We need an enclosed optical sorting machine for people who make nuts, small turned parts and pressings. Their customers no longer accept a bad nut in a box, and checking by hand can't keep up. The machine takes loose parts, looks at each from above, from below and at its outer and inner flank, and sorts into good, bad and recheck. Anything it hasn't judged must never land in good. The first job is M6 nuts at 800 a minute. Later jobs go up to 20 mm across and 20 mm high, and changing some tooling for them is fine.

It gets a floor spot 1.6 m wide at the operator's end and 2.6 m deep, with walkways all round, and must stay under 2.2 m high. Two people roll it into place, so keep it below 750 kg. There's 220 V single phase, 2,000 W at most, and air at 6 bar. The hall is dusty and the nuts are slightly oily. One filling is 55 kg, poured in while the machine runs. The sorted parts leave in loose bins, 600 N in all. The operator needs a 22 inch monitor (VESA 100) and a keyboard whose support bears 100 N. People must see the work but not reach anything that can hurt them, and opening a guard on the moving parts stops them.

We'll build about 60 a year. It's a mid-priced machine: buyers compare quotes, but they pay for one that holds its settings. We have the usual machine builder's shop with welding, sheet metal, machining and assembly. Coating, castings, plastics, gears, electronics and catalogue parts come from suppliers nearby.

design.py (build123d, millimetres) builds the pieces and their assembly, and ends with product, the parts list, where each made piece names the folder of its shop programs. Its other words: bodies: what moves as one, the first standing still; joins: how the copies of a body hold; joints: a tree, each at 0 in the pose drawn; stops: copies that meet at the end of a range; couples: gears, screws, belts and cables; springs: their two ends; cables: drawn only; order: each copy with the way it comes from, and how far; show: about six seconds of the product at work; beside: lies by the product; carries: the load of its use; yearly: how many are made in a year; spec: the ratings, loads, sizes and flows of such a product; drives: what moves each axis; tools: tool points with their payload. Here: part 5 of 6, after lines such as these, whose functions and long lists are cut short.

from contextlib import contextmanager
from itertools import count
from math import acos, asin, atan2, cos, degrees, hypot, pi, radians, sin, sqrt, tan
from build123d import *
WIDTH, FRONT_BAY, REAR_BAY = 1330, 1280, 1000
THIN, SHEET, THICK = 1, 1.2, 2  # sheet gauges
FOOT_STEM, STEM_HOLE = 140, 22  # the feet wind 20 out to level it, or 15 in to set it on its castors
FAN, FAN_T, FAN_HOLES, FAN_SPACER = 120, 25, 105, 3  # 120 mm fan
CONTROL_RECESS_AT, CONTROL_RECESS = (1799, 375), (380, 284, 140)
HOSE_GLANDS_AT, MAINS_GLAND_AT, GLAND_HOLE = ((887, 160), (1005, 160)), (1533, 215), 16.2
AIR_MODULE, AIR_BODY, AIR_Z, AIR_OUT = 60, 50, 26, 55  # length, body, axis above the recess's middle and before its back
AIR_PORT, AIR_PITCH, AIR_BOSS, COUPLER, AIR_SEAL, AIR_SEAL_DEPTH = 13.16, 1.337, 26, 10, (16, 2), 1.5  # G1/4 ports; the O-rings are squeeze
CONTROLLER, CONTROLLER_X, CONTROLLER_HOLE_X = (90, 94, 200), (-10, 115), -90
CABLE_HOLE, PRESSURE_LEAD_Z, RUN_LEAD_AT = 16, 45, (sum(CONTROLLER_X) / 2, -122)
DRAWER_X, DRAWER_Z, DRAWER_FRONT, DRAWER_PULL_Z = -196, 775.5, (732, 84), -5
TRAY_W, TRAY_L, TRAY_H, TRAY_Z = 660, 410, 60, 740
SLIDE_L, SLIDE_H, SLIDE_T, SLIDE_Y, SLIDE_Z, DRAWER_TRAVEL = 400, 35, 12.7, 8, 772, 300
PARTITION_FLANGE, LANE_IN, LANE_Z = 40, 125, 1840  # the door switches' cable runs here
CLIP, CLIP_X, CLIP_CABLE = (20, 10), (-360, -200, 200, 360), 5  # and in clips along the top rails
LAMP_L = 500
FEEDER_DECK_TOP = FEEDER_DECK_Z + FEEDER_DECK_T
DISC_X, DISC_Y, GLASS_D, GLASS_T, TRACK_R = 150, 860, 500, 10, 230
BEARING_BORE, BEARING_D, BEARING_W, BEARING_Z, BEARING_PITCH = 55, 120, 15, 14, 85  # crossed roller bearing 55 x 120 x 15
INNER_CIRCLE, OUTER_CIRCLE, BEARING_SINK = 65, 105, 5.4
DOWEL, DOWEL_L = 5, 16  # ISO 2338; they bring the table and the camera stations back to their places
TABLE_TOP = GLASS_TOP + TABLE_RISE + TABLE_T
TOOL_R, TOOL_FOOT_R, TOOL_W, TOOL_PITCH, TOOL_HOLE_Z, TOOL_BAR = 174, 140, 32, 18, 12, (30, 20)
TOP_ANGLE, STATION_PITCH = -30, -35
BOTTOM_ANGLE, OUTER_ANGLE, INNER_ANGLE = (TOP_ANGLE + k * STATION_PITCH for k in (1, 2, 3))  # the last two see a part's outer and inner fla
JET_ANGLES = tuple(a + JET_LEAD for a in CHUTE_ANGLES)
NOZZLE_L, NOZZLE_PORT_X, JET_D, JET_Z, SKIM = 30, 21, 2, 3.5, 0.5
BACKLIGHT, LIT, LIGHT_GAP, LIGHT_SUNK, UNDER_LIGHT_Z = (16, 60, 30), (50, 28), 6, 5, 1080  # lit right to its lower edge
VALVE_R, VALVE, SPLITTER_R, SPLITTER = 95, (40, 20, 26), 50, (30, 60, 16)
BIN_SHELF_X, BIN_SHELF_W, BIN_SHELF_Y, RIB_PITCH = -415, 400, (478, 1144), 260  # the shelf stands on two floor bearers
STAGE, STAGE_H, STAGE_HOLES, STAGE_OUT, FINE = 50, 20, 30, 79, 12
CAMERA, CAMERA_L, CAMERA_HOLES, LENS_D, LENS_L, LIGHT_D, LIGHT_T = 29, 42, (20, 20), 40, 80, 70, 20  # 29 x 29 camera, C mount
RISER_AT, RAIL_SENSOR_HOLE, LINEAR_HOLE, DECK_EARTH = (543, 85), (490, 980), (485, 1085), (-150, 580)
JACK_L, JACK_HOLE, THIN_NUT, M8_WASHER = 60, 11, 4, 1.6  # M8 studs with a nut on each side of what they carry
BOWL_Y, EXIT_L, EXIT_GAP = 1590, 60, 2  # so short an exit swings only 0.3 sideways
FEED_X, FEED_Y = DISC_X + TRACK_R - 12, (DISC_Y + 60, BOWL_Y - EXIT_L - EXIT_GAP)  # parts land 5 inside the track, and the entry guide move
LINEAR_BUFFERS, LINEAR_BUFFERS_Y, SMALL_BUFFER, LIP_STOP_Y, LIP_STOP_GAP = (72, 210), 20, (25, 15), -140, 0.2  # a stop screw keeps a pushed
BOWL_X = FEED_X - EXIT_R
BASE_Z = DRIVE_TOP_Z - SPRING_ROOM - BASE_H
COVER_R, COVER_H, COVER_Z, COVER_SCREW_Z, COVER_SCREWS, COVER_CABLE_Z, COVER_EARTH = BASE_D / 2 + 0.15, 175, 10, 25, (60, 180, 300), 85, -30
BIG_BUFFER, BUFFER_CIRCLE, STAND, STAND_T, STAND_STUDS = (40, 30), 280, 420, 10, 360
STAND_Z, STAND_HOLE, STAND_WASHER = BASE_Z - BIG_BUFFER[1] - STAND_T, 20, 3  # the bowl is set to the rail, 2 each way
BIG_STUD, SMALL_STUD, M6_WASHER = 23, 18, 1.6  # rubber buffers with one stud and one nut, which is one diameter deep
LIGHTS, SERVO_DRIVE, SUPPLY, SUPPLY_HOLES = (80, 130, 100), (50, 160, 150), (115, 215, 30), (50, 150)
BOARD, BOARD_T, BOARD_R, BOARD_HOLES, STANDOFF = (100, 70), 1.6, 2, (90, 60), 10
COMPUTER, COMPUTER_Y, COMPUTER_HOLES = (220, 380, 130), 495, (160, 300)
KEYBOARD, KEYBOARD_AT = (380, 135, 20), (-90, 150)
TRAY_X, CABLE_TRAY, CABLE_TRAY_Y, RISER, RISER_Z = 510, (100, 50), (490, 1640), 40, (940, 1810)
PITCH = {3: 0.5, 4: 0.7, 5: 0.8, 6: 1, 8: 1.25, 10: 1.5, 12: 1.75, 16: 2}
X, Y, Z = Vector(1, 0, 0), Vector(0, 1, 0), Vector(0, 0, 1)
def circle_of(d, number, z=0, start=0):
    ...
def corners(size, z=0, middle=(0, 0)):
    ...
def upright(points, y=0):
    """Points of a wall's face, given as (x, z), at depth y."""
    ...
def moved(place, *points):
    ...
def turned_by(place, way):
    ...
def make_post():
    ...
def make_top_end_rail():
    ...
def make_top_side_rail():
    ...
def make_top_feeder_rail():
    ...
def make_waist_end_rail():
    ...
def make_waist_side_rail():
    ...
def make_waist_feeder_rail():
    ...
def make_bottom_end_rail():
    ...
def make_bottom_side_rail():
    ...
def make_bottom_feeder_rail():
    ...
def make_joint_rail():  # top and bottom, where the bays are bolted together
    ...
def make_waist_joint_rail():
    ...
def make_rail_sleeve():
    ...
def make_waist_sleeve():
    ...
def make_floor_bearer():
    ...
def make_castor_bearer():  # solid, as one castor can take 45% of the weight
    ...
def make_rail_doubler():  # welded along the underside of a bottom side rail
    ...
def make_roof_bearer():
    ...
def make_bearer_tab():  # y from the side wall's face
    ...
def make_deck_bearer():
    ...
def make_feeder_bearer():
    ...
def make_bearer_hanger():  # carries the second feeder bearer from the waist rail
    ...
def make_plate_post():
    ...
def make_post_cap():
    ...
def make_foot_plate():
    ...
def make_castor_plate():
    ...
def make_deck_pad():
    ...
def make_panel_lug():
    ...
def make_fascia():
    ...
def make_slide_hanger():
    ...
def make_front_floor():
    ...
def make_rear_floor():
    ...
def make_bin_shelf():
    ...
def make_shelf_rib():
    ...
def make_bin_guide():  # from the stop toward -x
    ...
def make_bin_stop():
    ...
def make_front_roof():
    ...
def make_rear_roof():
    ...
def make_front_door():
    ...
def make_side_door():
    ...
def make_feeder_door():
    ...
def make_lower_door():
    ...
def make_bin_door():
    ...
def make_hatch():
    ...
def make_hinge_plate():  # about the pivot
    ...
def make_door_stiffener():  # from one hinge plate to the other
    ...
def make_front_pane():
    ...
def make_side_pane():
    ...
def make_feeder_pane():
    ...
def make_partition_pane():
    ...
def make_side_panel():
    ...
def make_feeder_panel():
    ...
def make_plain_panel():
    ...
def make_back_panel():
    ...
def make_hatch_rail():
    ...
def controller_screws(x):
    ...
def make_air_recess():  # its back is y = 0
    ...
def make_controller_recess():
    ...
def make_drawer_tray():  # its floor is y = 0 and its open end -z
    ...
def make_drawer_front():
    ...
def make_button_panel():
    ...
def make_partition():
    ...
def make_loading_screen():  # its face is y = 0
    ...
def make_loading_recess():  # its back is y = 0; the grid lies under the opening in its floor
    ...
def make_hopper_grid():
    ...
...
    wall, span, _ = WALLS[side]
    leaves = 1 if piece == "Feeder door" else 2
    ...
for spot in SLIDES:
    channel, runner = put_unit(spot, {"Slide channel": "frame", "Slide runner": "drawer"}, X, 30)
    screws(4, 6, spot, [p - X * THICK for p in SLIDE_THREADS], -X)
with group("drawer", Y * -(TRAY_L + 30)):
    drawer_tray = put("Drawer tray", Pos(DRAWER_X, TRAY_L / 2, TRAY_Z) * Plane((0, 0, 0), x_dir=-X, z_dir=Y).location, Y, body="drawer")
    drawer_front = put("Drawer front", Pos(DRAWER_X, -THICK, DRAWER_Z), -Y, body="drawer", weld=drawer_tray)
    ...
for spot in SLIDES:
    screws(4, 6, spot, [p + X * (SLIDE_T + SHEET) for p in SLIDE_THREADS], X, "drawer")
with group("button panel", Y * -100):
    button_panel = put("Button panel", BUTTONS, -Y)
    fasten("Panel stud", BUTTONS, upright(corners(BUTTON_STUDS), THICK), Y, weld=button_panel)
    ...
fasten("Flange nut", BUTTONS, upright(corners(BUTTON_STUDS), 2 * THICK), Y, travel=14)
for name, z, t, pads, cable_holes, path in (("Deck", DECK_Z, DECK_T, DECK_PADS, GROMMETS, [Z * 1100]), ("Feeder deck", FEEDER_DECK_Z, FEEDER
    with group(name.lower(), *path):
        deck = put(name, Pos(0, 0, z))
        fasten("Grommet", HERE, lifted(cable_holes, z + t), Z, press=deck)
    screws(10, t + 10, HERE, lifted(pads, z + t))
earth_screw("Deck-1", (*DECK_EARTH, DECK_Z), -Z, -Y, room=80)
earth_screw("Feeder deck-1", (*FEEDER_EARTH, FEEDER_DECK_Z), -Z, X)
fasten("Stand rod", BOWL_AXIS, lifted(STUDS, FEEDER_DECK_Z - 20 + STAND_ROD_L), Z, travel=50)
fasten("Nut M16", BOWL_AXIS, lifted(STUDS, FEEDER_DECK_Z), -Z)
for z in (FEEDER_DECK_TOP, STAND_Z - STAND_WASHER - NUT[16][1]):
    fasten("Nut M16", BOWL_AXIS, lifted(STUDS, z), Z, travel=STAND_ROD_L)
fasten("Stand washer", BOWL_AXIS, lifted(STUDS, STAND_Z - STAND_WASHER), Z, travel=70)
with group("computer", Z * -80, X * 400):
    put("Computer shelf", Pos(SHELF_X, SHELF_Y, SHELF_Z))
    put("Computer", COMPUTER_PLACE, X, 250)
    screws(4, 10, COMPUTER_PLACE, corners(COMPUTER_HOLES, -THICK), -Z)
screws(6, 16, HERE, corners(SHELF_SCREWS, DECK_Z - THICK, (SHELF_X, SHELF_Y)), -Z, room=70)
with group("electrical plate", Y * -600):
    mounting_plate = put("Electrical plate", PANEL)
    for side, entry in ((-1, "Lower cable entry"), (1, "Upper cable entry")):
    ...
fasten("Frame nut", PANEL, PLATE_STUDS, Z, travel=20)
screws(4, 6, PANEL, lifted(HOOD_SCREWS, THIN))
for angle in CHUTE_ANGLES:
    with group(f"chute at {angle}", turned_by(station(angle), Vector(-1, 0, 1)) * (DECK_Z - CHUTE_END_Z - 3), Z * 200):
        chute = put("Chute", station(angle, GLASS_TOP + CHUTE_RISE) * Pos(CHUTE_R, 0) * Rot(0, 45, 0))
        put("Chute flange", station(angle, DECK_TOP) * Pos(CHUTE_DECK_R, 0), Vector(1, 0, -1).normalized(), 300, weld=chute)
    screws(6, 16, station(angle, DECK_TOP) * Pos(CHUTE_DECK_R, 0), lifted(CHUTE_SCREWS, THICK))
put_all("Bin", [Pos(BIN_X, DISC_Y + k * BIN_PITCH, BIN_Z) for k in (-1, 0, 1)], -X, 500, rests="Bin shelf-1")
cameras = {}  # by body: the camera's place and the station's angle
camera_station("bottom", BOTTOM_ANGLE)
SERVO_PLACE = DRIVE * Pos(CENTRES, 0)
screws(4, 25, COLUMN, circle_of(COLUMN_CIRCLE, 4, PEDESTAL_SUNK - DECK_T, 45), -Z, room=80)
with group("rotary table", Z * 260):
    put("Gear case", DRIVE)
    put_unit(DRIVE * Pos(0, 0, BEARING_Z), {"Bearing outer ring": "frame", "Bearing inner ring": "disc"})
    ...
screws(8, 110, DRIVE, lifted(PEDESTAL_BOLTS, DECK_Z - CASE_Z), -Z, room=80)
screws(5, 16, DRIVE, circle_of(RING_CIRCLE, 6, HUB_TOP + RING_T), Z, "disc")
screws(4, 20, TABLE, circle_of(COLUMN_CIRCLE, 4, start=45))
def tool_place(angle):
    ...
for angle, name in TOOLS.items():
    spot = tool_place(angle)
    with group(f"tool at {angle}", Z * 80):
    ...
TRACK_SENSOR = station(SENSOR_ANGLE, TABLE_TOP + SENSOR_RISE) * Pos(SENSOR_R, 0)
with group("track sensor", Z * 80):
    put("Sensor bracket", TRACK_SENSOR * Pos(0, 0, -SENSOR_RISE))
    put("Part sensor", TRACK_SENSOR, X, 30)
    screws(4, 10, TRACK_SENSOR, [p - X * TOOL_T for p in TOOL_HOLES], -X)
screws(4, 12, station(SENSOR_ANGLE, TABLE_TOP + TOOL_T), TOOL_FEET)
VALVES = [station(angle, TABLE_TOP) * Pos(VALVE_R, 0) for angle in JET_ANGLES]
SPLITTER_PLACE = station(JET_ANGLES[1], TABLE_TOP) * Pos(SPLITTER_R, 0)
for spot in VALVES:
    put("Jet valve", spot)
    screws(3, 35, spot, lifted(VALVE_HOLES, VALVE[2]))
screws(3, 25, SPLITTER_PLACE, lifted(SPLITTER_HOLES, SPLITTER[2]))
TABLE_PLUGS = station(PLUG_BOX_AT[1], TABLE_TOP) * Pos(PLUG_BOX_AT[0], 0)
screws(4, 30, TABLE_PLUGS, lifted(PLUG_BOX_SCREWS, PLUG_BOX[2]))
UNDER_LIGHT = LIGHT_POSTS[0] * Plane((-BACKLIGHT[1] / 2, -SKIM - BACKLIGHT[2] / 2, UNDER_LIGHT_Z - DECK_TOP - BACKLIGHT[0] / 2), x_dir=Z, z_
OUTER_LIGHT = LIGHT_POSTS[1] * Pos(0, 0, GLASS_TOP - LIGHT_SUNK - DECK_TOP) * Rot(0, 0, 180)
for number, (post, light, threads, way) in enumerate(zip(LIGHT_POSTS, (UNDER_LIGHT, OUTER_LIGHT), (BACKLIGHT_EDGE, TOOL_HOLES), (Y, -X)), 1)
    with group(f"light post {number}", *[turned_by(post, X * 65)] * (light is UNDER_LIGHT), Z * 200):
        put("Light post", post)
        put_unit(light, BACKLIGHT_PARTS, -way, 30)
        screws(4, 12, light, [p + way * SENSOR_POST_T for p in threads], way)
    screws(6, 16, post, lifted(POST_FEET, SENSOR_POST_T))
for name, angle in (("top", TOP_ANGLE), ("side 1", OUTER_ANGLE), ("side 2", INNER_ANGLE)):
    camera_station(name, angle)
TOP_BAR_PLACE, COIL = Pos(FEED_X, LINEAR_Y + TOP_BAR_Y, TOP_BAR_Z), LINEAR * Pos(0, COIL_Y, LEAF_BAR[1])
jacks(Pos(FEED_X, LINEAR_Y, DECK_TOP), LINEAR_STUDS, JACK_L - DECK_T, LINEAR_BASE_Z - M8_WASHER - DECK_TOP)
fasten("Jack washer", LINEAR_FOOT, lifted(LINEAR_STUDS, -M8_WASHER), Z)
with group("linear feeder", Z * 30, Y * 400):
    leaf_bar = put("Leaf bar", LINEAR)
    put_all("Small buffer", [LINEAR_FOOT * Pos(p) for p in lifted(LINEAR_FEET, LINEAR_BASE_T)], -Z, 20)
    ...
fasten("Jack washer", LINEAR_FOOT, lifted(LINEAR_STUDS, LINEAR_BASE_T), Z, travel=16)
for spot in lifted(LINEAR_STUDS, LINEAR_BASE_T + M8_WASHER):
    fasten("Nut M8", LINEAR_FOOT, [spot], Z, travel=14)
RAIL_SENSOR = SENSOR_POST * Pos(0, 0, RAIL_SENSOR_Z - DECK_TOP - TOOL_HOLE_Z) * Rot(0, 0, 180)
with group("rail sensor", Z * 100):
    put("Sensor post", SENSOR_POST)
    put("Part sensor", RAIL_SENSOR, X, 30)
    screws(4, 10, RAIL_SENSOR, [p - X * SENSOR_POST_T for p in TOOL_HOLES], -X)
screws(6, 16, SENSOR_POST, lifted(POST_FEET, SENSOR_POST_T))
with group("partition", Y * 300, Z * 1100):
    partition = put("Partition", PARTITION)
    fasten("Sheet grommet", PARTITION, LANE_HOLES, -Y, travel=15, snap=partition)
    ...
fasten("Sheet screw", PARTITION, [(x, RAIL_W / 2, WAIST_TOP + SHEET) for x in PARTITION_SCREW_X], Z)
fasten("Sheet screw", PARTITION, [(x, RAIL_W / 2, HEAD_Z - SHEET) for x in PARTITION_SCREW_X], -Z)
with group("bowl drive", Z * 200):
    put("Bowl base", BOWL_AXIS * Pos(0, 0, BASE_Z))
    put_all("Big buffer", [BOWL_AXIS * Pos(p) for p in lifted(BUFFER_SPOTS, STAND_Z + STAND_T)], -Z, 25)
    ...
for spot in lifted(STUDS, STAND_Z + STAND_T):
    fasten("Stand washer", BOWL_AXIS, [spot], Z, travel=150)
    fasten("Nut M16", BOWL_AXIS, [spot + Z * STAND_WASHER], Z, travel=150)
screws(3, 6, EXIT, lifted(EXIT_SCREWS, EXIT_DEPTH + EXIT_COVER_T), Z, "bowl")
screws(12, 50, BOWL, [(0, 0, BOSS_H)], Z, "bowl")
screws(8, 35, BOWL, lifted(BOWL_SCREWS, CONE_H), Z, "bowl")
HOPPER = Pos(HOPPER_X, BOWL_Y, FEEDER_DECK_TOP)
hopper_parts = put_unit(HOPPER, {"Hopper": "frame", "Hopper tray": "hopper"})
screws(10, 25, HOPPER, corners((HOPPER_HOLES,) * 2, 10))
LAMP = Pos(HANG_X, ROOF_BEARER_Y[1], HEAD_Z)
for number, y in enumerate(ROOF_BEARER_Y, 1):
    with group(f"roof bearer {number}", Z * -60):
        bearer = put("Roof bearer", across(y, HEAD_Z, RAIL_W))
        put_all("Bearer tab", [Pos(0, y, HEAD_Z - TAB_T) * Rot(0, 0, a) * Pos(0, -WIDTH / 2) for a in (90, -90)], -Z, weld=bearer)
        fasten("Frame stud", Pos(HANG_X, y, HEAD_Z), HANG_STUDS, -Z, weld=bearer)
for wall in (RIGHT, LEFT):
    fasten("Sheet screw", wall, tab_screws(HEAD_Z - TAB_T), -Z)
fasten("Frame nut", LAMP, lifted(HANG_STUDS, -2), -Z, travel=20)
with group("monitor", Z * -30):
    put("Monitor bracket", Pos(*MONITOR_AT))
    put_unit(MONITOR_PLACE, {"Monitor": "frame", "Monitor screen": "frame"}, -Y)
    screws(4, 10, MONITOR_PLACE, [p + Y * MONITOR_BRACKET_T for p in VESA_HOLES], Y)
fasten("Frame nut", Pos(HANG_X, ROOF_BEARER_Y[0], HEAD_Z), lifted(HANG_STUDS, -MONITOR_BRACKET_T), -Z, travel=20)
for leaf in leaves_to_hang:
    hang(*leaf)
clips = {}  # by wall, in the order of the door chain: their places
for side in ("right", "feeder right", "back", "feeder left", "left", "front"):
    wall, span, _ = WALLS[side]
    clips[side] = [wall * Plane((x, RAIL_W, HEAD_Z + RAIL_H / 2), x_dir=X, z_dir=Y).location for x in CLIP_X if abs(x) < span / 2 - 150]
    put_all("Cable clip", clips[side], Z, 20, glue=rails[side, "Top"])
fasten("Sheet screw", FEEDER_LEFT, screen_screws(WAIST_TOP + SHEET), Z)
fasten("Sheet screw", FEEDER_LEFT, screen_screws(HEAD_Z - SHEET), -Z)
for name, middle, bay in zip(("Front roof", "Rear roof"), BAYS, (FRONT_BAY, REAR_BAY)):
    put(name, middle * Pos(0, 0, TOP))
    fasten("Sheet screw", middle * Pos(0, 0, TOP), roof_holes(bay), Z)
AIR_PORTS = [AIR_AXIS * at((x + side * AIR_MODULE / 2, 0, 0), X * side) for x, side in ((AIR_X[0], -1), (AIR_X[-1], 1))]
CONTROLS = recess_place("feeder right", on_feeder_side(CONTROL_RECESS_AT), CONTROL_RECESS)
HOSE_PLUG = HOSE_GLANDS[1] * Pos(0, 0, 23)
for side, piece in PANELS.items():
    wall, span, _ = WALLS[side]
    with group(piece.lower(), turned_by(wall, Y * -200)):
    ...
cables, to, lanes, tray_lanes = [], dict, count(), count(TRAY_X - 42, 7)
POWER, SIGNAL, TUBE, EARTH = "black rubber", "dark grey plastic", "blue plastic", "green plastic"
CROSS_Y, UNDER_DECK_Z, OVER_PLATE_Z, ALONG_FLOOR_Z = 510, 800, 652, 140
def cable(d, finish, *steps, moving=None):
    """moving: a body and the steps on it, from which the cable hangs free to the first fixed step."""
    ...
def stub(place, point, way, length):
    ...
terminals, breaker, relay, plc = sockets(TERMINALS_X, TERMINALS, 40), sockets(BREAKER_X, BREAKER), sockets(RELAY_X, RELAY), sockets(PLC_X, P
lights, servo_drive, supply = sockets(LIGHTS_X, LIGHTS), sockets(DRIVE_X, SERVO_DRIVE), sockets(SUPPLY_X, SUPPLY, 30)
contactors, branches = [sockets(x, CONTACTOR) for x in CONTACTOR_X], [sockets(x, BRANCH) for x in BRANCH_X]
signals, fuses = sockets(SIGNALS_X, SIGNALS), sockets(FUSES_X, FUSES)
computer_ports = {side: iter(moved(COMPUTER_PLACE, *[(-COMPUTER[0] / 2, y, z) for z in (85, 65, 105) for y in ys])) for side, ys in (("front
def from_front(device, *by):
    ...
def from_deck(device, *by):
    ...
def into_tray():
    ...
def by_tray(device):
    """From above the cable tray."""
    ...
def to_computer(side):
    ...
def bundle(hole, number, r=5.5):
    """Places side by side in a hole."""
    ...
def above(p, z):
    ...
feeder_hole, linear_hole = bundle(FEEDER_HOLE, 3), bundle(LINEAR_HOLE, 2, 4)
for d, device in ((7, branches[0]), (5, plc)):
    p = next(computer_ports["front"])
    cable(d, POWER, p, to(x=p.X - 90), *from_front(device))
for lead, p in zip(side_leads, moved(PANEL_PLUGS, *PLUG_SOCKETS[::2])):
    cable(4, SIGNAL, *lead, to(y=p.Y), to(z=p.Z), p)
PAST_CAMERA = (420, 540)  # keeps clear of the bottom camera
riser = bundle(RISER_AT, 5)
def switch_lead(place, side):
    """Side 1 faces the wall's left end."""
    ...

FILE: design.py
def along_wall(side, lane):
    """The way round the posts and through the clips, from left to right, in stretches."""
    wall, span, _ = WALLS[side]
    first, last = (moved(wall, (s * (span / 2 - 100), LANE_IN, LANE_Z - 2 * CLIP_LANES[lane].Y * lane)) for s in (-1, 1))
    return [first, *[moved(clip, *[CLIP_LANES[lane] + X * x for x in (-30, 30)]) for clip in clips[side]], last]


chain = [[above(riser[1], LANE_Z)]]
for side in clips:
    onward = turned_by(WALLS[side][0], X)
    for stretch in sorted(along_wall(side, 0) + [[place] for place in switches.get(side, ())], key=lambda s: getattr(s[0], "position", s[0]).dot(onward)):
        if isinstance(stretch[0], Location):
            chain[-1] += switch_lead(stretch[0], 1)[::-1]
            chain.append(switch_lead(stretch[0], -1))
        else:
            chain[-1] += stretch
for lead in (chain.pop(0)[::-1], chain.pop() + [above(riser[3], LANE_Z)]):
    cable(CLIP_CABLE, SIGNAL, *lead, *from_front(relay))
for lead in chain:
    cable(CLIP_CABLE, SIGNAL, *lead)
first, second = switches["bin"]
cable(4, SIGNAL, *switch_lead(first, -1), *switch_lead(second, 1)[::-1])
cable(4, SIGNAL, *switch_lead(second, -1), to(y=CROSS_Y), to(x=BIN_SHELF_X + BIN_SHELF_W / 2 + 40), *from_front(plc))

# ---- lamp, monitor and keyboard
cable(4, SIGNAL, *stub(LAMP, (LAMP_L / 2, 30, -14), X, 30), *sum(along_wall("right", 1), [])[::-1], above(riser[0], LANE_Z - 10), *from_front(lights, (280, 200)))
for x, spot in ((120, riser[2]), (135, riser[4])):
    p = next(computer_ports["front"])
    a, b = stub(MONITOR_PLACE, (x, 32, -90), -Z, 40)
    cable(6, POWER, a, b, to(x=RISER_AT[0] - 26), to(y=spot.Y), to(x=spot.X, z=b.Z - 40), to(z=p.Z), to(x=p.X - 70), to(y=p.Y), p)
p = next(computer_ports["front"])
cable(4, POWER, (130, 300, TRAY_Z - 45), to(x=p.X - 100), to(x=p.X - 40, y=p.Y, z=p.Z), p,
      moving=("drawer", [*stub(KEYBOARD_PLACE, (0, KEYBOARD[1] / 2, 8), Y, 40), (DRAWER_X, TRAY_L - 50, TRAY_Z + TRAY_H / 2), to(y=TRAY_L + 30), to(z=TRAY_Z - 35), to(x=DRAWER_X + 30)]))

# ---- servo and feeders
for d, plug in zip((7, 6), SERVO_PLUGS):
    cable(d, POWER, *stub(SERVO_PLACE, plug, X, 35 + 15 * (d - 6)), *from_deck(servo_drive, (60, 900), (110, 620)))
recess_hole = bundle(moved(CONTROLS, (CONTROLLER_HOLE_X, SHEET - CONTROL_RECESS[2] / 2, 0))[0], 4, 6)
TO_TRAY = [to(z=182), to(x=TRAY_X, y=CABLE_TRAY_Y[1] - 50)]
COIL_LEADS = (
    [to(z=195), above(feeder_hole[1], 195), to(z=BASE_Z + COVER_CABLE_Z), to(y=BOWL_Y - STAND / 2), to(x=BOWL_X), to(y=BOWL_Y - 38)],
    [*TO_TRAY, into_tray(), to(y=linear_hole[1].Y), above(linear_hole[1], 300), to(z=COIL.position.Z + 32), to(y=COIL.position.Y), to(x=FEED_X + 20)])
for k, (x, coil_lead) in enumerate(zip(CONTROLLER_X, COIL_LEADS)):
    for n, (d, onward) in enumerate(((6, coil_lead), (7, [*TO_TRAY, *by_tray(branches[1])]))):
        a, b = stub(CONTROLS * Pos(x, 0), (-20, -20 - 14 * n - 40 * (1 - k), -CONTROLLER[2] / 2), -Z, 19)
        cable(d, POWER, a, b, above(recess_hole[2 * k + n], b.Z), *onward)
    side, (hole_x, hole_z) = 1 - 2 * k, RUN_LEAD_AT
    run_lead = [(x + 30 * side, -50, -CONTROLLER[2] / 2), (x + 30 * side, -50, hole_z), (hole_x - 2.5 * side, -25, hole_z), (hole_x - 2.5 * side, 30, hole_z)]
    cable(4, SIGNAL, *moved(CONTROLS, *run_lead), *TO_TRAY, *by_tray(plc))
cable(5, POWER, *stub(HOPPER, HOPPER_LEAD, X, 60), to(y=feeder_hole[2].Y, z=FEEDER_DECK_TOP + 35), to(x=feeder_hole[2].X), to(z=300), *by_tray(relay))
cable(4, SIGNAL, *stub(RAIL_SENSOR, (14, 0, SENSOR_H), Z, 30), to(x=RAIL_SENSOR_HOLE[0], y=RAIL_SENSOR_HOLE[1]), *from_deck(plc, (320, 850), (100, 740)))

# ---- cameras and their ring lights; each hangs in a loop that gives the lift its travel
for body, (place, angle) in cameras.items():
    spots, by, level = bundle(cable_hole(angle), 4, 6), [PAST_CAMERA] * (angle == TOP_ANGLE), angle == OUTER_ANGLE
    top = 1230 if level else 1450
    for side, spot, d in zip((-1, 1), spots, (5, 4)):
        plug = stub(place, (CAMERA_L / 2 + 12, 7 * side, AXIS_Z), X, 35 if level else 70) + [to(z=top)] * level
        if angle == BOTTOM_ANGLE:
            end = next(computer_ports["rear"]) if side < 0 else next(plc[1])
            onward = [(end.X - 170, end.Y, 720), to(z=800), to(x=end.X - 50), to(z=end.Z), end] if side < 0 else [(90, 600, 720), to(z=800), (end.X, CROSS_Y, 800), to(z=OVER_PLATE_Z), to(y=end.Y), end]
        else:
            onward = [above(spot, top), *([to(z=UNDER_DECK_Z + 20), *to_computer("rear")] if side < 0 else from_deck(plc, *by))]
        cable(d, POWER, *onward, moving=(body, plug))
    way = Z if level else Y * (-1 if angle == BOTTOM_ANGLE else 1)
    lead = stub(place, Vector(LENS_FRONT + 4, 0, AXIS_Z) + way * (LIGHT_D / 2), way, 70)
    cable(4, POWER, above(spots[2], lead[1].Z + 40 * (way == Y)), *from_deck(lights, *by), moving=(body, lead))
    if angle in (TOP_ANGLE, INNER_ANGLE):  # the backlight on its post shares the hole
        light, point, way = (UNDER_LIGHT, (8, 0, SKIM + BACKLIGHT[2]), Z) if angle == TOP_ANGLE else (OUTER_LIGHT, (8, -BACKLIGHT[1] / 2, 15), -Y)
        lead = stub(light, point, way, 60)
        cable(4, SIGNAL, *lead, above(spots[3], lead[1].Z), *from_deck(lights, *by))

# ---- centre table: sensor, backlight and valves, and their trunk through the column
leads = [(TRACK_SENSOR, Vector(14, 0, SENSOR_H)), (tool_place(OUTER_ANGLE), Vector(8, 22, SKIM + BACKLIGHT[2])), *[(spot, Z * VALVE[2]) for spot in VALVES]]
for k, ((place, point), p) in enumerate(zip(leads, moved(TABLE_PLUGS, *PLUG_SOCKETS))):
    cable(4, SIGNAL, *moved(place, point), to(z=TABLE_TOP + 85 + 5 * k), to(x=p.X, y=p.Y), p)
cable(7, SIGNAL, *stub(TABLE_PLUGS, PLUG_TRUNK, Z, 45), to(x=DISC_X, y=DISC_Y + 5), *from_deck(signals, (110, 600)))

# ---- air: the supply hose is stowed in loops, its plug in the second gland
(HOSE_Y, HOSE_Z), (STOW_Y, _) = HOSE_GLANDS_AT
HOSE_LOOPS = [(WIDTH / 2 + x, y, HOSE_Z + z) for x, y, z in ((50, HOSE_Y, 0), (45, HOSE_Y + 20, -40), (30, STOW_Y + 60, -30), (30, STOW_Y + 70, 35), (40, HOSE_Y + 50, 40), (62, HOSE_Y + 40, -20), (85, STOW_Y, 0))]
cable(8, SIGNAL, *stub(AIR_PORTS[0], Z * AIR_FITTING_H, Z, 125), to(z=HOSE_Z), to(y=HOSE_Y), *HOSE_LOOPS, *moved(HOSE_PLUG, Z * HOSE_PLUG_H))
inlet, = moved(SPLITTER_PLACE, (0, -10, SPLITTER[2]))
cable(8, TUBE, *stub(AIR_PORTS[1], Z * AIR_FITTING_H, Z, 60), to(x=530), to(z=UNDER_DECK_Z - 20), to(x=DISC_X, y=DISC_Y - 4), to(z=TABLE_TOP + 60), to(x=inlet.X, y=inlet.Y), inlet)
for outlet, valve, angle in zip(SPLITTER_OUTLETS, VALVES, JET_ANGLES):
    for a, b in ((moved(SPLITTER_PLACE, outlet), moved(valve, (-14, 0, VALVE[2]))), (moved(valve, (14, 0, VALVE[2])), moved(tool_place(angle), (NOZZLE_PORT_X, 0, SKIM + TOOL_BAR[1] + FITTING_H)))):
        cable(4, TUBE, *a, to(z=TABLE_TOP + 50), to(x=b[0].X, y=b[0].Y), *b)


# ================================================================ the pieces
BLACK, WHITE, ALUMINIUM, STAINLESS = "#140d0c paint", "#d6d6d0 paint", "aluminium 6061-T6", "stainless steel 304"
MADE = {  # by material and finish
    ("mild steel S235", BLACK): (
        "Post", "Top end rail", "Top side rail", "Top feeder rail", "Waist end rail", "Waist side rail", "Waist feeder rail", "Bottom end rail", "Bottom side rail", "Bottom feeder rail",
        "Joint rail", "Waist joint rail", "Floor bearer", "Rail sleeve", "Waist sleeve", "Deck bearer", "Feeder bearer", "Plate post", "Foot plate", "Castor plate", "Deck pad", "Panel lug", "Counterweight", "Stand plate",
        "Shelf rib", "Monitor bracket", "Sensor post", "Light post", "Bottom bracket", "Bearer hanger", "Bin guide", "Bin stop", "Trim weight", "Castor bearer", "Rail doubler"),
    ("steel DC01", BLACK): ("Fascia", "Slide hanger", "Front floor", "Rear floor", "Bin shelf", "Post cap", "Computer shelf"),
    ("mild steel S235", WHITE): ("Roof bearer", "Bearer tab", "Hinge plate", "Door stiffener"),
    ("steel DC01", WHITE): (
        "Front door", "Side door", "Feeder door", "Lower door", "Bin door", "Hatch", "Side panel", "Feeder panel", "Plain panel", "Back panel", "Hatch rail", "Air recess", "Controller recess",
        "Drawer tray", "Drawer front", "Button panel", "Partition", "Drive cover", "Front roof", "Rear roof", "Switchgear cover"),
    ("acrylic", "clear"): ("Front pane", "Side pane", "Feeder pane", "Partition pane"),
    (ALUMINIUM, "aluminium"): (
        "Deck", "Feeder deck", "Pedestal", "Column", "Gear case", "Gear lid", "Disc hub", "Clamp ring", "Centre table", "Nozzle", "Wiper arm", "Top bar", "Leaf bar", "Linear base", "Bowl carrier"),
    (ALUMINIUM, "black anodised"): ("Station foot", "Tall upright", "Short upright", "Carriage", "Camera block"),
    ("aluminium 5052-H32", "black anodised"): ("Top bracket", "Side bracket"),
    ("aluminium 5052-H32", "aluminium"): ("Leaf shim",),
    (STAINLESS, "stainless steel"): (
        "Tool bracket", "Tool hanger", "Sensor bracket", "Chute", "Chute flange", "Feed rail", "Bowl bottom", "Bowl wall", "Bowl cone", "Bowl boss", "Bowl spiral", "Bowl exit", "Bowl skimmer",
        "Bowl selector", "Exit cover", "Loading screen", "Loading recess", "Hopper grid"),
    ("mild steel S235", "zinc steel"): ("Leaf clamp", "Spring block"),
    ("steel C45", "steel"): ("Gear wheel",),
    ("alloy steel 42CrMo4", "steel"): ("Pinion",),
    ("cast iron", "dark grey paint"): ("Bowl base",),
    ("spring steel", "blackened steel"): ("Leaf",),
    ("acetal (POM)", "white plastic"): ("Entry guide", "Sweep"),
    ("felt", "white felt"): ("Wiper felt",),
    ("silicone", "white rubber"): ("Glass washer",),
    ("galvanised steel DX51D", "zinc steel"): ("Electrical plate",),
    ("FR4", "green plastic"): ("Jet board",),
}
pieces = {name: {"folder": name.lower().replace(" ", "_"), "material": material, "finish": finish} for (material, finish), names in MADE.items() for name in names}
pieces.update({name: {"bought": name.replace("Screw", "ISO4762").replace("Nut", "ISO4032")} for name in places if name.startswith(("Screw M", "Nut M"))})
pieces.update({
    "Panel screw": {"bought": "ISO7380 M6x12"}, "Catch screw": {"bought": "TAPPING 2.9x9.5"}, "Sheet screw": {"bought": "TAPPING 4.2x13"}, "Set screw": {"bought": "ISO4026 M5x8"},
    "Jack stud": {"bought": f"ROD M8x{JACK_L}"}, "Thin nut": {"bought": "ISO4035 M8"}, "Jack washer": {"bought": "ISO7089 M8"}, "Trim washer": {"bought": "ISO7089 M10"}, "Dowel": {"bought": f"ISO2338 {DOWEL}x{DOWEL_L}"},
    "Knob washer": {"bought": "ISO7089 M8"}, "Buffer washer": {"bought": "ISO7089 M6"}, "Stand washer": {"bought": "ISO7089 M16"}, "Stand rod": {"bought": f"ROD M16x{STAND_ROD_L}"}, "Workpiece": {"bought": "ISO4032 M6", "prop": True}})


def thread(d, points, way, length, male=False, pitch=None):
    return [{"male": male, "d": d, "pitch": pitch or PITCH[d], "from": vec(p), "to": vec(Vector(p) + way * length)} for p in points]


def buy(name, sold_as, material, finish, grams, *threads):
    pieces[name] = {"bought": sold_as, "material": material, "finish": finish, "grams": grams, **({"threads": sum(threads, [])} if threads else {})}


O = [(0, 0, 0)]
buy("Flange nut", "flange nut M4", "steel", "zinc steel", 1, thread(4, O, Z, 4.6))
buy("Frame nut", "flange nut M6", "steel", "zinc steel", 3, thread(6, O, Z, 6))
buy("Frame stud", "weld stud ISO 13918 M6x16", "steel", "steel", 3, thread(6, [Z], Z, 15, True))
buy("Earth stud", "earth weld stud M4x12 with 20 mm base, masked when coating", "steel", "copper", 3, thread(4, [Z], Z, 11, True))
buy("Earth washer", "serrated lock washer DIN 6798 M4", "steel", "zinc steel", 0.1)
buy("Earth lug", "earth ring terminal M4 for 2.5 mm2", "copper", "tin", 0.8)
buy("Weld nut", "weld nut DIN 929 M16", "steel", BLACK, 28, thread(16, O, Z, 13))
buy("Panel stud", "weld stud ISO 13918 M4x12", "steel", WHITE, 1, thread(4, [Z], Z, 11, True))
buy("Pane stud", "spot weld stud M4x12 with 20 mm base", "steel", WHITE, 3, thread(4, [Z], Z, 11, True))
buy("Fan stud", "spot weld stud M4x35 with 20 mm base", "steel", WHITE, 5, thread(4, [Z], Z, 34, True))
buy("Rivet nut", "rivet nut M6, flat head", "steel", "zinc steel", 3, thread(6, [Z * -2], -Z, 8.5))
buy("Hinge screw", "shoulder screw ISO 7379 8x10 M6", "steel", "blackened steel", 11, thread(6, O, -Z, 11, True))
buy("Diamond pin", "diamond dowel pin 5 x 16, hardened and ground, shank p6, head 4.95", "steel", "steel", 2)
buy("Hinge bush", "flanged bush 8x10x7", "acetal (POM)", "black plastic", 1)
buy("Standoff", "hexagon standoff M3x10, male and female", "brass", "brass", 2, thread(3, O, -Z, 6, True), thread(3, [Z * STANDOFF], -Z, 7))
buy("Levelling foot", "levelling foot 100 x M16", "steel", "black plastic", 450, thread(16, [Z * 64], Z, FOOT_STEM - 64, True))
buy("Castor", "low heavy-duty swivel castor 65 mm, 350 kg", "steel", "black plastic", 1000)
buy("Door pull", "snap-in recessed pull 116 x 68", "ABS", "#c4c2b6 plastic", 24)
buy("Drawer pull", "snap-in recessed pull 150 x 50", "ABS", "#c4c2b6 plastic", 24)
buy("Hatch pull", "snap-in recessed pull 56 x 34", "ABS", "#77756e plastic", 8)
buy("Door catch", "magnetic catch 25 N", "ABS", "white plastic", 16)
buy("Door switch", "non-contact door safety switch 24 V, two channels", "PBT-GF30", "yellow plastic", 30)
buy("Slide channel", "ball bearing slide 35 x 400", "steel", "zinc steel", 230, thread(4, SLIDE_THREADS, X, 5))
buy("Slide runner", "ball bearing slide 35 x 400", "steel", "zinc steel", 130, thread(4, [p + X * SLIDE_T for p in SLIDE_THREADS], -X, 6))
buy("Keyboard", "USB keyboard 5 V 0.5 W", "ABS", "black plastic", 520)
buy("Stop body", "emergency stop 22 mm, 40 mm head", "PA6", "yellow plastic", 20, thread(22, O, -Z, 14, True, 1.5))
buy("Stop head", "emergency stop 22 mm, 40 mm head", "PA6", "#d8402e plastic", 25)
buy("Start bezel", "push button 22 mm", "zinc", "chrome", 25, thread(22, O, -Z, 14, True, 1.5))
buy("Start button", "push button 22 mm", "PC", "#2f9a48 plastic", 4)
buy("Button contacts", "contact block 22 mm, two poles, 240 V 6 A", "PA6", "dark grey plastic", 35, thread(22, O, -Z, 14, False, 1.5))
buy("Isolator plate", "isolator handle 68 x 68", "PA6", "yellow plastic", 45)
buy("Isolator knob", "isolator handle 68 x 68", "PA6", "#d8402e plastic", 30)
buy("Isolator body", "isolator switch with terminal shrouds, two poles, 230 V 25 A", "PA6", "dark grey plastic", 140, thread(4, lifted(ISOLATOR_SCREWS, 0), -Z, 12))
buy("Gland", "cable gland M16 with clamp insert, 5 to 10 mm", "PA6", "black plastic", 8, thread(16, O, -Z, 9, True, 1.5))
buy("Gland nut", "gland lock nut M16", "PA6", "black plastic", 2, thread(16, O, Z, 5, False, 1.5))
buy("Grommet", "cable bush 24 mm", "rubber", "black rubber", 4)
buy("Sheet grommet", "cable grommet 16 mm", "rubber", "black rubber", 1)
buy("Fan spacer", "spacer 4.3 x 8 x 3", "brass", "nickel", 1)
buy("Cable clip", "self-adhesive cable clip 20 x 20", "PA6", "white plastic", 2)
buy("Cable tray", "cable tray 100 x 50", "steel", "zinc steel", 1400)
buy("Plug box", "distribution box 24 V, five M8 sockets and one M12 trunk plug", "PBT-GF30", "dark grey plastic", 90)
buy("Fan filter", "filter mat 120 x 120 x 6", "foam", "light grey plastic", 3)
buy("Fan", "fan 120 x 25, 24 V 4 W", "PBT-GF30", "black plastic", 150)
buy("Monitor", "22 inch monitor 230 V 25 W", "ABS", "black plastic", 2200, thread(4, VESA_HOLES, -Y, 10))
buy("Monitor screen", "22 inch monitor 230 V 25 W", "PC", "#232a44 plastic", 700)
buy("Lamp", "LED machine lamp 24 V 12 W", "aluminium", "white plastic", 420)
buy("Bin", "parts bin 400 x 170 x 200", "PP", "blue plastic", 750)
buy("Mains plug", "mains plug 250 V 16 A with earth", "PVC", "black plastic", 60)
AIR_UNIT = "air service combination G1/4, 10 bar, coupled and tested: venting shut-off valve, filter, regulator with gauge and 24 V pressure switch, mist separator"
MODULE_PORTS = thread(4, MODULE_THREADS, -Y, 10) + [t for s in (-1, 1) for t in thread(AIR_PORT, [X * (s * AIR_MODULE / 2)], X * -s, 10, False, AIR_PITCH)]
buy("Air cock", AIR_UNIT, "aluminium", "#2f62b8 plastic", 140, MODULE_PORTS)
buy("Air filter", AIR_UNIT, "aluminium", "#2f62b8 plastic", 180, MODULE_PORTS, thread(36, [Z * -25], Z, 8, False, 1.5))
buy("Filter bowl", AIR_UNIT, "PC", "clear", 40, thread(36, [Z * -25], Z, 7, True, 1.5))
buy("Air regulator", AIR_UNIT, "aluminium", "black plastic", 380, MODULE_PORTS)
buy("Air coupler", AIR_UNIT, "aluminium", "grey plastic", 50)
buy("Coupler seal", AIR_UNIT, "rubber NBR", "black rubber", 0.2)
buy("Air fitting", "push-in fitting G1/4 with sealing ring, for 8 mm tube", "brass", "nickel", 18, thread(AIR_PORT, O, -Z, 7, True, AIR_PITCH))
buy("Hose plug", "quick coupling plug for 8 mm air hose", "brass", "nickel", 22)
buy("Jet valve", "fast solenoid valve 24 V 3 W, 2 ms, with push-in ports for 4 mm tube", "PA6-GF30", "dark grey plastic", 55)
buy("Air splitter", "push-in manifold 8 to 3 x 4", "PBT-GF30", "light grey plastic", 25)
buy("Nozzle fitting", "push-in fitting M5 for 4 mm tube", "brass", "nickel", 4, thread(5, O, -Z, 4, True))
buy("Bearing outer ring", "crossed roller bearing 55 x 120 x 15, bolted", "bearing steel 100Cr6", "steel", 580)
buy("Bearing inner ring", "crossed roller bearing 55 x 120 x 15, bolted", "bearing steel 100Cr6", "steel", 420, thread(5, circle_of(INNER_CIRCLE, 8, BEARING_W), -Z, BEARING_W))
buy("Servo stator", "AC servo motor 220 V 400 W, high inertia 0.7 kg cm2, with 17 bit encoder", "aluminium", "black paint", 950)
buy("Servo rotor", "AC servo motor 220 V 400 W, high inertia 0.7 kg cm2, with 17 bit encoder", "steel", "steel", 400)
buy("Shaft seal", "shaft seal 80 x 100 x 10", "rubber NBR", "black rubber", 45)
buy("Glass disc", "optical glass disc 500 x 10", "glass", "clear", 4700)
buy("Big buffer", "rubber buffer 40 x 30 M8", "rubber NR", "black rubber", 75, thread(8, [Z * BIG_BUFFER[1]], Z, BIG_STUD, True), thread(8, O, Z, 8))
buy("Small buffer", "rubber buffer 25 x 15 M6, 40 Shore, 170 N/mm", "rubber NR", "black rubber", 22, thread(6, [Z * SMALL_BUFFER[1]], Z, SMALL_STUD, True), thread(6, O, Z, 6))
buy("Bowl magnet", "vibrating magnet actuator 220 V 300 VA", "steel", "dark grey paint", 4200)
buy("Bowl armature", "vibrating magnet actuator 220 V 300 VA", "steel", "steel", 670)
buy("Linear magnet", "vibrating magnet actuator 220 V 40 VA", "steel", "dark grey paint", 700)
buy("Linear armature", "vibrating magnet actuator 220 V 40 VA", "steel", "steel", 210)
HOPPER_UNIT = "vibrating hopper feeder 15 l on a stand, 24 V 30 W magnet actuator with driver and level sensor"
buy("Hopper", HOPPER_UNIT, "stainless steel 304", "stainless steel", 20000)
buy("Hopper tray", HOPPER_UNIT, "stainless steel 304", "stainless steel", 2500)

buy("Star knob", "star knob 40 x M8x30", "PA6", "black plastic", 30, thread(8, O, -Z, 30, True))
buy("Stage base", "dovetail stage 50 x 50 with feed and lock screws", "aluminium", "black anodised", 70, thread(4, STAGE_SCREWS, Z, 7))
buy("Stage slide", "dovetail stage 50 x 50 with feed and lock screws", "aluminium", "black anodised", 70, thread(4, lifted(STAGE_SCREWS, STAGE_H), -Z, 7))
buy("Camera", "GigE camera 29 x 29, 12 V 3 W", "aluminium", "#2a3fb0 paint", 90, thread(3, CAMERA_SCREWS, Z, 7), thread(C_MOUNT, [(-CAMERA_L / 2, 0, AXIS_Z)], X, 5, False, 0.794))
buy("Lens", "telecentric lens, C mount", "aluminium", "black anodised", 160, thread(C_MOUNT, O, -Z, 4, True, 0.794))
buy("Ring light", "LED ring light 70 mm 24 V 4 W with clamp", "aluminium", "black anodised", 95)
buy("Backlight", "LED backlight 50 x 28, frameless at one edge, 24 V 3 W", "aluminium", "black anodised", 60, thread(4, TOOL_HOLES, X, 10), thread(4, BACKLIGHT_EDGE, -Y, 10))
buy("Backlight diffuser", "LED backlight 50 x 28, frameless at one edge, 24 V 3 W", "acrylic", "white plastic", 2)
buy("Mirror", "front-coated 45 degree mirror 30 x 42 in its mount", "aluminium", "chrome", 60, thread(4, TOOL_HOLES, X, 10))
buy("Part sensor", "laser distance sensor 24 V 1 W, 35 to 65 mm", "PBT-GF30", "#2f62b8 plastic", 45, thread(4, TOOL_HOLES, X, 10))
buy("Device rail", "DIN rail 35 x 7.5", "steel", "zinc steel", 160)
buy("Short device rail", "DIN rail 35 x 7.5, short", "steel", "zinc steel", 40)
buy("Terminals", "row of rail terminals 4 mm2 with earth terminals", "PA6", "grey plastic", 160)
buy("Breaker", "circuit breaker with 30 mA residual current trip, two poles, 230 V 16 A", "PA6", "white plastic", 220)
buy("Branch breaker", "circuit breaker, pole and neutral, 230 V 6 A", "PA6", "white plastic", 120)
buy("Signal terminals", "row of three-level rail terminals 1.5 mm2", "PA6", "grey plastic", 150)
buy("Fuse terminals", "row of four rail terminals with fuses, 24 V 1 to 4 A", "PA6", "dark grey plastic", 90)
buy("Contactor", "contactor 230 V 18 A, coil 24 V", "PA6", "dark grey plastic", 360)
buy("Safety relay", "safety relay 24 V, two channels", "PC", "yellow plastic", 280)
buy("PLC", "PLC 24 V 8 W with fast counter and compare outputs", "PC", "dark grey plastic", 620)
buy("Light controller", "LED strobe controller 24 V 48 W, eight channels", "aluminium", "black paint", 600)
buy("Servo drive", "servo drive 220 V 400 W, 2.8 A rated, 10 A peak", "aluminium", "dark grey plastic", 1000)
buy("Power supply", "enclosed power supply 230 V to 24 V 200 W with fuse and current limit", "aluminium", "aluminium", 760, thread(4, corners(SUPPLY_HOLES), Z, 6))
buy("Duct", "slotted cable duct 50 x 60", "PVC", "grey plastic", 330)
buy("Riser duct", "self-adhesive slotted cable duct 40 x 40", "PVC", "grey plastic", 220)
for name in ("Upper cable entry", "Lower cable entry"):
    buy(name, f"{name.lower()} strip 60 x 12 with a rubber insert that grips each cable", "PA6", "black plastic", 600, thread(4, ENTRY_THREADS, Z, 8))
buy("Computer", "industrial computer 230 V 300 W with four PoE ports", "aluminium", "black paint", 6500, thread(4, corners(COMPUTER_HOLES), Z, 10))
buy("Feeder controller", "vibrating feeder controller 220 V 3 A with fuse and 24 V run input", "aluminium", "#3a3a38 paint", 1050, thread(4, upright(controller_screws(0)), -Y, 10))
buy("Controller display", "vibrating feeder controller 220 V 3 A with fuse and 24 V run input", "PC", "red plastic", 10)


def copies(name, piece):
    return [place * piece for place in places[name]]


if __name__ == "__main__":
    assembly = Compound(children=[
        *copies("Post", make_post()),  # Post
        *copies("Bottom end rail", make_bottom_end_rail()),  # Bottom end rail
        *copies("Bottom side rail", make_bottom_side_rail()),  # Bottom side rail
        *copies("Joint rail", make_joint_rail()),  # Joint rail
        *copies("Rail sleeve", make_rail_sleeve()),  # Rail sleeve
        *copies("Foot plate", make_foot_plate()),  # Foot plate
        *copies("Floor bearer", make_floor_bearer()),  # Floor bearer
        *copies("Castor bearer", make_castor_bearer()),  # Castor bearer
        *copies("Rail doubler", make_rail_doubler()),  # Rail doubler
        *copies("Castor plate", make_castor_plate()),  # Castor plate
        *copies("Front floor", make_front_floor()),  # Front floor
        *copies("Bin shelf", make_bin_shelf()),  # Bin shelf
        *copies("Shelf rib", make_shelf_rib()),  # Shelf rib
        *copies("Bin stop", make_bin_stop()),  # Bin stop
        *copies("Bin guide", make_bin_guide()),  # Bin guide
        *copies("Waist end rail", make_waist_end_rail()),  # Waist end rail
        *copies("Waist side rail", make_waist_side_rail()),  # Waist side rail
        *copies("Waist joint rail", make_waist_joint_rail()),  # Waist joint rail
        *copies("Waist sleeve", make_waist_sleeve()),  # Waist sleeve
        *copies("Deck bearer", make_deck_bearer()),  # Deck bearer
        *copies("Deck pad", make_deck_pad()),  # Deck pad
        *copies("Plate post", make_plate_post()),  # Plate post
        *copies("Fascia", make_fascia()),  # Fascia
        *copies("Slide hanger", make_slide_hanger()),  # Slide hanger
        *copies("Top end rail", make_top_end_rail()),  # Top end rail
        *copies("Top side rail", make_top_side_rail()),  # Top side rail
        *copies("Post cap", make_post_cap()),  # Post cap
        *copies("Panel lug", make_panel_lug()),  # Panel lug
        *copies("Bottom feeder rail", make_bottom_feeder_rail()),  # Bottom feeder rail
        *copies("Rear floor", make_rear_floor()),  # Rear floor
        *copies("Feeder bearer", make_feeder_bearer()),  # Feeder bearer
        *copies("Bearer hanger", make_bearer_hanger()),  # Bearer hanger
        *copies("Waist feeder rail", make_waist_feeder_rail()),  # Waist feeder rail
        *copies("Top feeder rail", make_top_feeder_rail()),  # Top feeder rail
        *copies("Drawer tray", make_drawer_tray()),  # Drawer tray
        *copies("Drawer front", make_drawer_front()),  # Drawer front
        *copies("Button panel", make_button_panel()),  # Button panel
        *copies("Deck", make_deck()),  # Deck
        *copies("Feeder deck", make_feeder_deck()),  # Feeder deck
        *copies("Computer shelf", make_computer_shelf()),  # Computer shelf
        *copies("Electrical plate", make_electrical_plate()),  # Electrical plate
        *copies("Switchgear cover", make_switchgear_cover()),  # Switchgear cover
        *copies("Jet board", make_jet_board()),  # Jet board
        *copies("Chute", make_chute()),  # Chute
        *copies("Chute flange", make_chute_flange()),  # Chute flange
        *copies("Station foot", make_station_foot()),  # Station foot
        *copies("Short upright", make_short_upright()),  # Short upright
        *copies("Carriage", make_carriage()),  # Carriage
        *copies("Bottom bracket", make_bottom_bracket()),  # Bottom bracket
        *copies("Camera block", make_camera_block()),  # Camera block
        *copies("Column", make_column()),  # Column
        *copies("Pedestal", make_pedestal()),  # Pedestal
        *copies("Gear case", make_gear_case()),  # Gear case
        *copies("Gear wheel", make_gear_wheel()),  # Gear wheel
        *copies("Pinion", make_pinion()),  # Pinion
        *copies("Gear lid", make_gear_lid()),  # Gear lid
        *copies("Disc hub", make_disc_hub()),  # Disc hub
        *copies("Glass washer", make_glass_washer()),  # Glass washer
        *copies("Clamp ring", make_clamp_ring()),  # Clamp ring
        *copies("Centre table", make_centre_table()),  # Centre table
        *copies("Tool bracket", make_tool_bracket()),  # Tool bracket
        *copies("Tool hanger", make_tool_hanger()),  # Tool hanger
        *copies("Entry guide", make_entry_guide()),  # Entry guide
        *copies("Nozzle", make_nozzle()),  # Nozzle
        *copies("Sweep", make_sweep()),  # Sweep
        *copies("Wiper arm", make_wiper_arm()),  # Wiper arm
        *copies("Wiper felt", make_wiper_felt()),  # Wiper felt
        *copies("Sensor bracket", make_sensor_bracket()),  # Sensor bracket
        *copies("Tall upright", make_tall_upright()),  # Tall upright
        *copies("Top bracket", make_top_bracket()),  # Top bracket
        *copies("Side bracket", make_side_bracket()),  # Side bracket
        *copies("Light post", make_light_post()),  # Light post
        *copies("Linear base", make_linear_base()),  # Linear base
        *copies("Leaf bar", make_leaf_bar()),  # Leaf bar
        *copies("Counterweight", make_counterweight()),  # Counterweight
        *copies("Trim weight", make_trim_weight()),  # Trim weight
        *copies("Top bar", make_top_bar()),  # Top bar
        *copies("Feed rail", make_feed_rail()),  # Feed rail
        *copies("Leaf", make_leaf()),  # Leaf
        *copies("Leaf clamp", make_leaf_clamp()),  # Leaf clamp
        *copies("Leaf shim", make_leaf_shim()),  # Leaf shim
        *copies("Sensor post", make_sensor_post()),  # Sensor post
        *copies("Partition", make_partition()),  # Partition
        *copies("Partition pane", make_partition_pane()),  # Partition pane
        *copies("Bowl base", make_bowl_base()),  # Bowl base
        *copies("Stand plate", make_stand_plate()),  # Stand plate
        *copies("Spring block", make_spring_block()),  # Spring block
        *copies("Bowl carrier", make_bowl_carrier()),  # Bowl carrier
        *copies("Drive cover", make_drive_cover()),  # Drive cover
        *copies("Bowl bottom", make_bowl_bottom()),  # Bowl bottom
        *copies("Bowl boss", make_bowl_boss()),  # Bowl boss
        *copies("Bowl cone", make_bowl_cone()),  # Bowl cone
        *copies("Bowl wall", make_bowl_wall()),  # Bowl wall
        *copies("Bowl spiral", make_bowl_spiral()),  # Bowl spiral
        *copies("Bowl exit", make_bowl_exit()),  # Bowl exit
        *copies("Bowl selector", make_bowl_selector()),  # Bowl selector
        *copies("Exit cover", make_exit_cover()),  # Exit cover
        *copies("Bowl skimmer", make_bowl_skimmer()),  # Bowl skimmer
        *copies("Roof bearer", make_roof_bearer()),  # Roof bearer
        *copies("Bearer tab", make_bearer_tab()),  # Bearer tab
        *copies("Monitor bracket", make_monitor_bracket()),  # Monitor bracket
        *copies("Front door", make_front_door()),  # Front door
        *copies("Hinge plate", make_hinge_plate()),  # Hinge plate
        *copies("Door stiffener", make_door_stiffener()),  # Door stiffener
        *copies("Front pane", make_front_pane()),  # Front pane
        *copies("Side door", make_side_door()),  # Side door
        *copies("Side pane", make_side_pane()),  # Side pane
        *copies("Feeder door", make_feeder_door()),  # Feeder door
        *copies("Feeder pane", make_feeder_pane()),  # Feeder pane
        *copies("Lower door", make_lower_door()),  # Lower door
        *copies("Bin door", make_bin_door()),  # Bin door
        *copies("Loading screen", make_loading_screen()),  # Loading screen
        *copies("Loading recess", make_loading_recess()),  # Loading recess
        *copies("Hopper grid", make_hopper_grid()),  # Hopper grid
        *copies("Front roof", make_front_roof()),  # Front roof
        *copies("Rear roof", make_rear_roof()),  # Rear roof
        *copies("Side panel", make_side_panel()),  # Side panel
        *copies("Air recess", make_air_recess()),  # Air recess
        *copies("Hatch rail", make_hatch_rail()),  # Hatch rail
        *copies("Hatch", make_hatch()),  # Hatch
        *copies("Feeder panel", make_feeder_panel()),  # Feeder panel
        *copies("Controller recess", make_controller_recess()),  # Controller recess
        *copies("Back panel", make_back_panel()),  # Back panel
        *copies("Plain panel", make_plain_panel()),  # Plain panel
        *copies("Weld nut", make_weld_nut()),  # Weld nut
        *copies("Frame stud", make_weld_stud(6, 16, 7.5)),  # Frame stud
        *copies("Earth stud", make_weld_stud(4, 12)),  # Earth stud
        *copies("Earth washer", make_washer(4.3, 8, EARTH_WASHER)),  # Earth washer
        *copies("Earth lug", make_earth_lug()),  # Earth lug
        *copies("Flange nut", make_flange_nut(4, 10, 4.6)),  # Flange nut
        *copies("Nut M8", make_nut(8)),  # Nut M8
        *copies("Nut M6", make_nut(6)),  # Nut M6
        *copies("Levelling foot", make_levelling_foot()),  # Levelling foot
        *copies("Nut M16", make_nut(16)),  # Nut M16
        *copies("Castor", make_castor()),  # Castor
        *copies("Cable tray", make_cable_tray()),  # Cable tray
        *copies("Rivet nut", make_rivet_nut()),  # Rivet nut
        *copies("Door catch", make_door_catch()),  # Door catch
        *copies("Catch screw", make_catch_screw()),  # Catch screw
        *copies("Door switch", make_door_switch()),  # Door switch
        *copies("Slide channel", make_slide_channel()),  # Slide channel
        *copies("Slide runner", make_slide_runner()),  # Slide runner
        *copies("Sheet grommet", make_sheet_grommet()),  # Sheet grommet
        *copies("Drawer pull", make_drawer_pull()),  # Drawer pull
        *copies("Keyboard", make_keyboard()),  # Keyboard
        *copies("Panel stud", make_weld_stud(4, 12, 5.5)),  # Panel stud
        *copies("Start bezel", make_start_bezel()),  # Start bezel
        *copies("Start button", make_start_button()),  # Start button
        *copies("Button contacts", make_button_contacts()),  # Button contacts
        *copies("Stop body", make_stop_body()),  # Stop body
        *copies("Stop head", make_stop_head()),  # Stop head
        *copies("Isolator body", make_isolator_body()),  # Isolator body
        *copies("Isolator plate", make_isolator_plate()),  # Isolator plate
        *copies("Isolator knob", make_isolator_knob()),  # Isolator knob
        *copies("Grommet", make_grommet()),  # Grommet
        *copies("Dowel", make_dowel()),  # Dowel
        *copies("Diamond pin", make_diamond_pin()),  # Diamond pin
        *copies("Computer", make_computer()),  # Computer
        *copies("Duct", make_duct()),  # Duct
        *copies("Lower cable entry", make_cable_entry(-1)),  # Lower cable entry
        *copies("Upper cable entry", make_cable_entry(1)),  # Upper cable entry
        *copies("Device rail", make_device_rail()),  # Device rail
        *copies("Short device rail", make_short_device_rail()),  # Short device rail
        *copies("Branch breaker", make_branch_breaker()),  # Branch breaker
        *copies("Signal terminals", make_signal_terminals()),  # Signal terminals
        *copies("Fuse terminals", make_fuse_terminals()),  # Fuse terminals
        *copies("Terminals", make_terminals()),  # Terminals
        *copies("Breaker", make_breaker()),  # Breaker
        *copies("Contactor", make_contactor()),  # Contactor
        *copies("Safety relay", make_safety_relay()),  # Safety relay
        *copies("PLC", make_plc()),  # PLC
        *copies("Light controller", make_light_controller()),  # Light controller
        *copies("Servo drive", make_servo_drive()),  # Servo drive
        *copies("Power supply", make_power_supply()),  # Power supply
        *copies("Standoff", make_standoff()),  # Standoff
        *copies("Frame nut", make_flange_nut(6, 14.2, 6)),  # Frame nut
        *copies("Bin", make_bin()),  # Bin
        *copies("Stage base", make_stage_base()),  # Stage base
        *copies("Stage slide", make_stage_slide()),  # Stage slide
        *copies("Knob washer", make_washer(8.4, 16, M8_WASHER)),  # Knob washer
        *copies("Star knob", make_star_knob()),  # Star knob
        *copies("Camera", make_camera()),  # Camera
        *copies("Lens", make_lens()),  # Lens
        *copies("Ring light", make_ring_light()),  # Ring light
        *copies("Bearing outer ring", make_bearing_outer_ring()),  # Bearing outer ring
        *copies("Bearing inner ring", make_bearing_inner_ring()),  # Bearing inner ring
        *copies("Servo stator", make_servo_stator()),  # Servo stator
        *copies("Servo rotor", make_servo_rotor()),  # Servo rotor
        *copies("Set screw", make_set_screw()),  # Set screw
        *copies("Shaft seal", make_shaft_seal()),  # Shaft seal
        *copies("Glass disc", make_glass_disc()),  # Glass disc
        *copies("Backlight", make_backlight()),  # Backlight
        *copies("Backlight diffuser", make_backlight_diffuser()),  # Backlight diffuser
        *copies("Mirror", make_mirror()),  # Mirror
        *copies("Nozzle fitting", make_nozzle_fitting()),  # Nozzle fitting
        *copies("Part sensor", make_part_sensor()),  # Part sensor
        *copies("Jet valve", make_jet_valve()),  # Jet valve
        *copies("Air splitter", make_air_splitter()),  # Air splitter
        *copies("Plug box", make_plug_box()),  # Plug box
        *copies("Jack stud", make_rod(8, JACK_L)),  # Jack stud
        *copies("Thin nut", make_nut(8, THIN_NUT)),  # Thin nut
        *copies("Jack washer", make_washer(8.4, 16, M8_WASHER)),  # Jack washer
        *copies("Trim washer", make_washer(10.5, 20, 2)),  # Trim washer
        *copies("Small buffer", make_small_buffer()),  # Small buffer
        *copies("Buffer washer", make_washer(6.4, 12, M6_WASHER)),  # Buffer washer
        *copies("Linear magnet", make_linear_magnet()),  # Linear magnet
        *copies("Linear armature", make_linear_armature()),  # Linear armature
        *copies("Sheet screw", make_sheet_screw()),  # Sheet screw
        *copies("Stand rod", make_rod(16, STAND_ROD_L)),  # Stand rod
        *copies("Stand washer", make_washer(17, 30, STAND_WASHER)),  # Stand washer
        *copies("Big buffer", make_big_buffer()),  # Big buffer
        *copies("Bowl magnet", make_bowl_magnet()),  # Bowl magnet
        *copies("Bowl armature", make_bowl_armature()),  # Bowl armature
        *copies("Hopper", make_hopper()),  # Hopper
        *copies("Hopper tray", make_hopper_tray()),  # Hopper tray
        *copies("Panel screw", make_panel_screw()),  # Panel screw
        *copies("Lamp", make_lamp()),  # Lamp
        *copies("Monitor", make_monitor()),  # Monitor
        *copies("Monitor screen", make_monitor_screen()),  # Monitor screen
        *copies("Pane stud", make_weld_stud(4, 12)),  # Pane stud
        *copies("Door pull", make_door_pull()),  # Door pull
        *copies("Hinge bush", make_hinge_bush()),  # Hinge bush
        *copies("Hinge screw", make_hinge_screw()),  # Hinge screw
        *copies("Riser duct", make_riser_duct()),  # Riser duct
        *copies("Cable clip", make_cable_clip()),  # Cable clip
        *copies("Fan stud", make_weld_stud(4, 35)),  # Fan stud
        *copies("Fan spacer", make_washer(4.3, 8, FAN_SPACER)),  # Fan spacer
        *copies("Fan filter", make_fan_filter()),  # Fan filter
        *copies("Fan", make_fan()),  # Fan
        *copies("Hatch pull", make_hatch_pull()),  # Hatch pull
        *copies("Air cock", make_air_cock()),  # Air cock
        *copies("Air filter", make_air_filter()),  # Air filter
        *copies("Filter bowl", make_filter_bowl()),  # Filter bowl
        *copies("Air regulator", make_air_regulator()),  # Air regulator
        *copies("Air coupler", make_air_coupler()),  # Air coupler
        *copies("Coupler seal", make_coupler_seal()),  # Coupler seal
        *copies("Air fitting", make_air_fitting()),  # Air fitting
        *copies("Hose plug", make_hose_plug()),  # Hose plug
        *copies("Gland", make_gland()),  # Gland
        *copies("Gland nut", make_gland_nut()),  # Gland nut
        *copies("Feeder controller", make_feeder_controller()),  # Feeder controller
        *copies("Controller display", make_controller_display()),  # Controller display
        *copies("Workpiece", make_nut(6)),  # Workpiece
        *copies("Mains plug", make_mains_plug()),  # Mains plug
        *copies("Screw M3x6", make_cap_screw(3, 6)),  # Screw M3x6
        *copies("Screw M3x10", make_cap_screw(3, 10)),  # Screw M3x10
        *copies("Screw M3x25", make_cap_screw(3, 25)),  # Screw M3x25
        *copies("Screw M3x35", make_cap_screw(3, 35)),  # Screw M3x35
        *copies("Screw M3x40", make_cap_screw(3, 40)),  # Screw M3x40
        *copies("Screw M4x6", make_cap_screw(4, 6)),  # Screw M4x6
        *copies("Screw M4x8", make_cap_screw(4, 8)),  # Screw M4x8
        *copies("Screw M4x10", make_cap_screw(4, 10)),  # Screw M4x10
        *copies("Screw M4x12", make_cap_screw(4, 12)),  # Screw M4x12
        *copies("Screw M4x16", make_cap_screw(4, 16)),  # Screw M4x16
        *copies("Screw M4x20", make_cap_screw(4, 20)),  # Screw M4x20
        *copies("Screw M4x25", make_cap_screw(4, 25)),  # Screw M4x25
        *copies("Screw M4x30", make_cap_screw(4, 30)),  # Screw M4x30
        *copies("Screw M5x12", make_cap_screw(5, 12)),  # Screw M5x12
        *copies("Screw M5x16", make_cap_screw(5, 16)),  # Screw M5x16
        *copies("Screw M5x20", make_cap_screw(5, 20)),  # Screw M5x20
        *copies("Screw M5x35", make_cap_screw(5, 35)),  # Screw M5x35
        *copies("Screw M5x45", make_cap_screw(5, 45)),  # Screw M5x45
        *copies("Screw M6x12", make_cap_screw(6, 12)),  # Screw M6x12
        *copies("Screw M6x16", make_cap_screw(6, 16)),  # Screw M6x16
        *copies("Screw M6x20", make_cap_screw(6, 20)),  # Screw M6x20
        *copies("Screw M6x25", make_cap_screw(6, 25)),  # Screw M6x25
        *copies("Screw M6x30", make_cap_screw(6, 30)),  # Screw M6x30
        *copies("Screw M6x35", make_cap_screw(6, 35)),  # Screw M6x35
        *copies("Screw M8x16", make_cap_screw(8, 16)),  # Screw M8x16
        *copies("Screw M8x20", make_cap_screw(8, 20)),  # Screw M8x20
        *copies("Screw M8x30", make_cap_screw(8, 30)),  # Screw M8x30
        *copies("Screw M8x35", make_cap_screw(8, 35)),  # Screw M8x35
        *copies("Screw M8x110", make_cap_screw(8, 110)),  # Screw M8x110
        *copies("Screw M8x130", make_cap_screw(8, 130)),  # Screw M8x130
        *copies("Screw M10x25", make_cap_screw(10, 25)),  # Screw M10x25
        *copies("Screw M10x30", make_cap_screw(10, 30)),  # Screw M10x30
        *copies("Screw M12x50", make_cap_screw(12, 50)),  # Screw M12x50
    ])

LIFTS = {"top lift": 80, "bottom lift": -40, "side 1 lift": 40, "side 2 lift": 40, "top fine": 8, "top focus": -8}
OPEN = {**dict.fromkeys(("front door 1", "front door 2", "right door 1"), 115), **dict.fromkeys(("right door 2", "feeder right door 1"), 100)}
jet_in, jet_out = moved(tool_place(JET_ANGLES[0]), (NOZZLE_PORT_X, 0, SKIM + TOOL_BAR[1] + FITTING_H - 2), (NOZZLE_L - 1, 0, JET_Z))
air_in, air_out = (moved(port, Z * (AIR_FITTING_H - 2))[0] for port in AIR_PORTS)
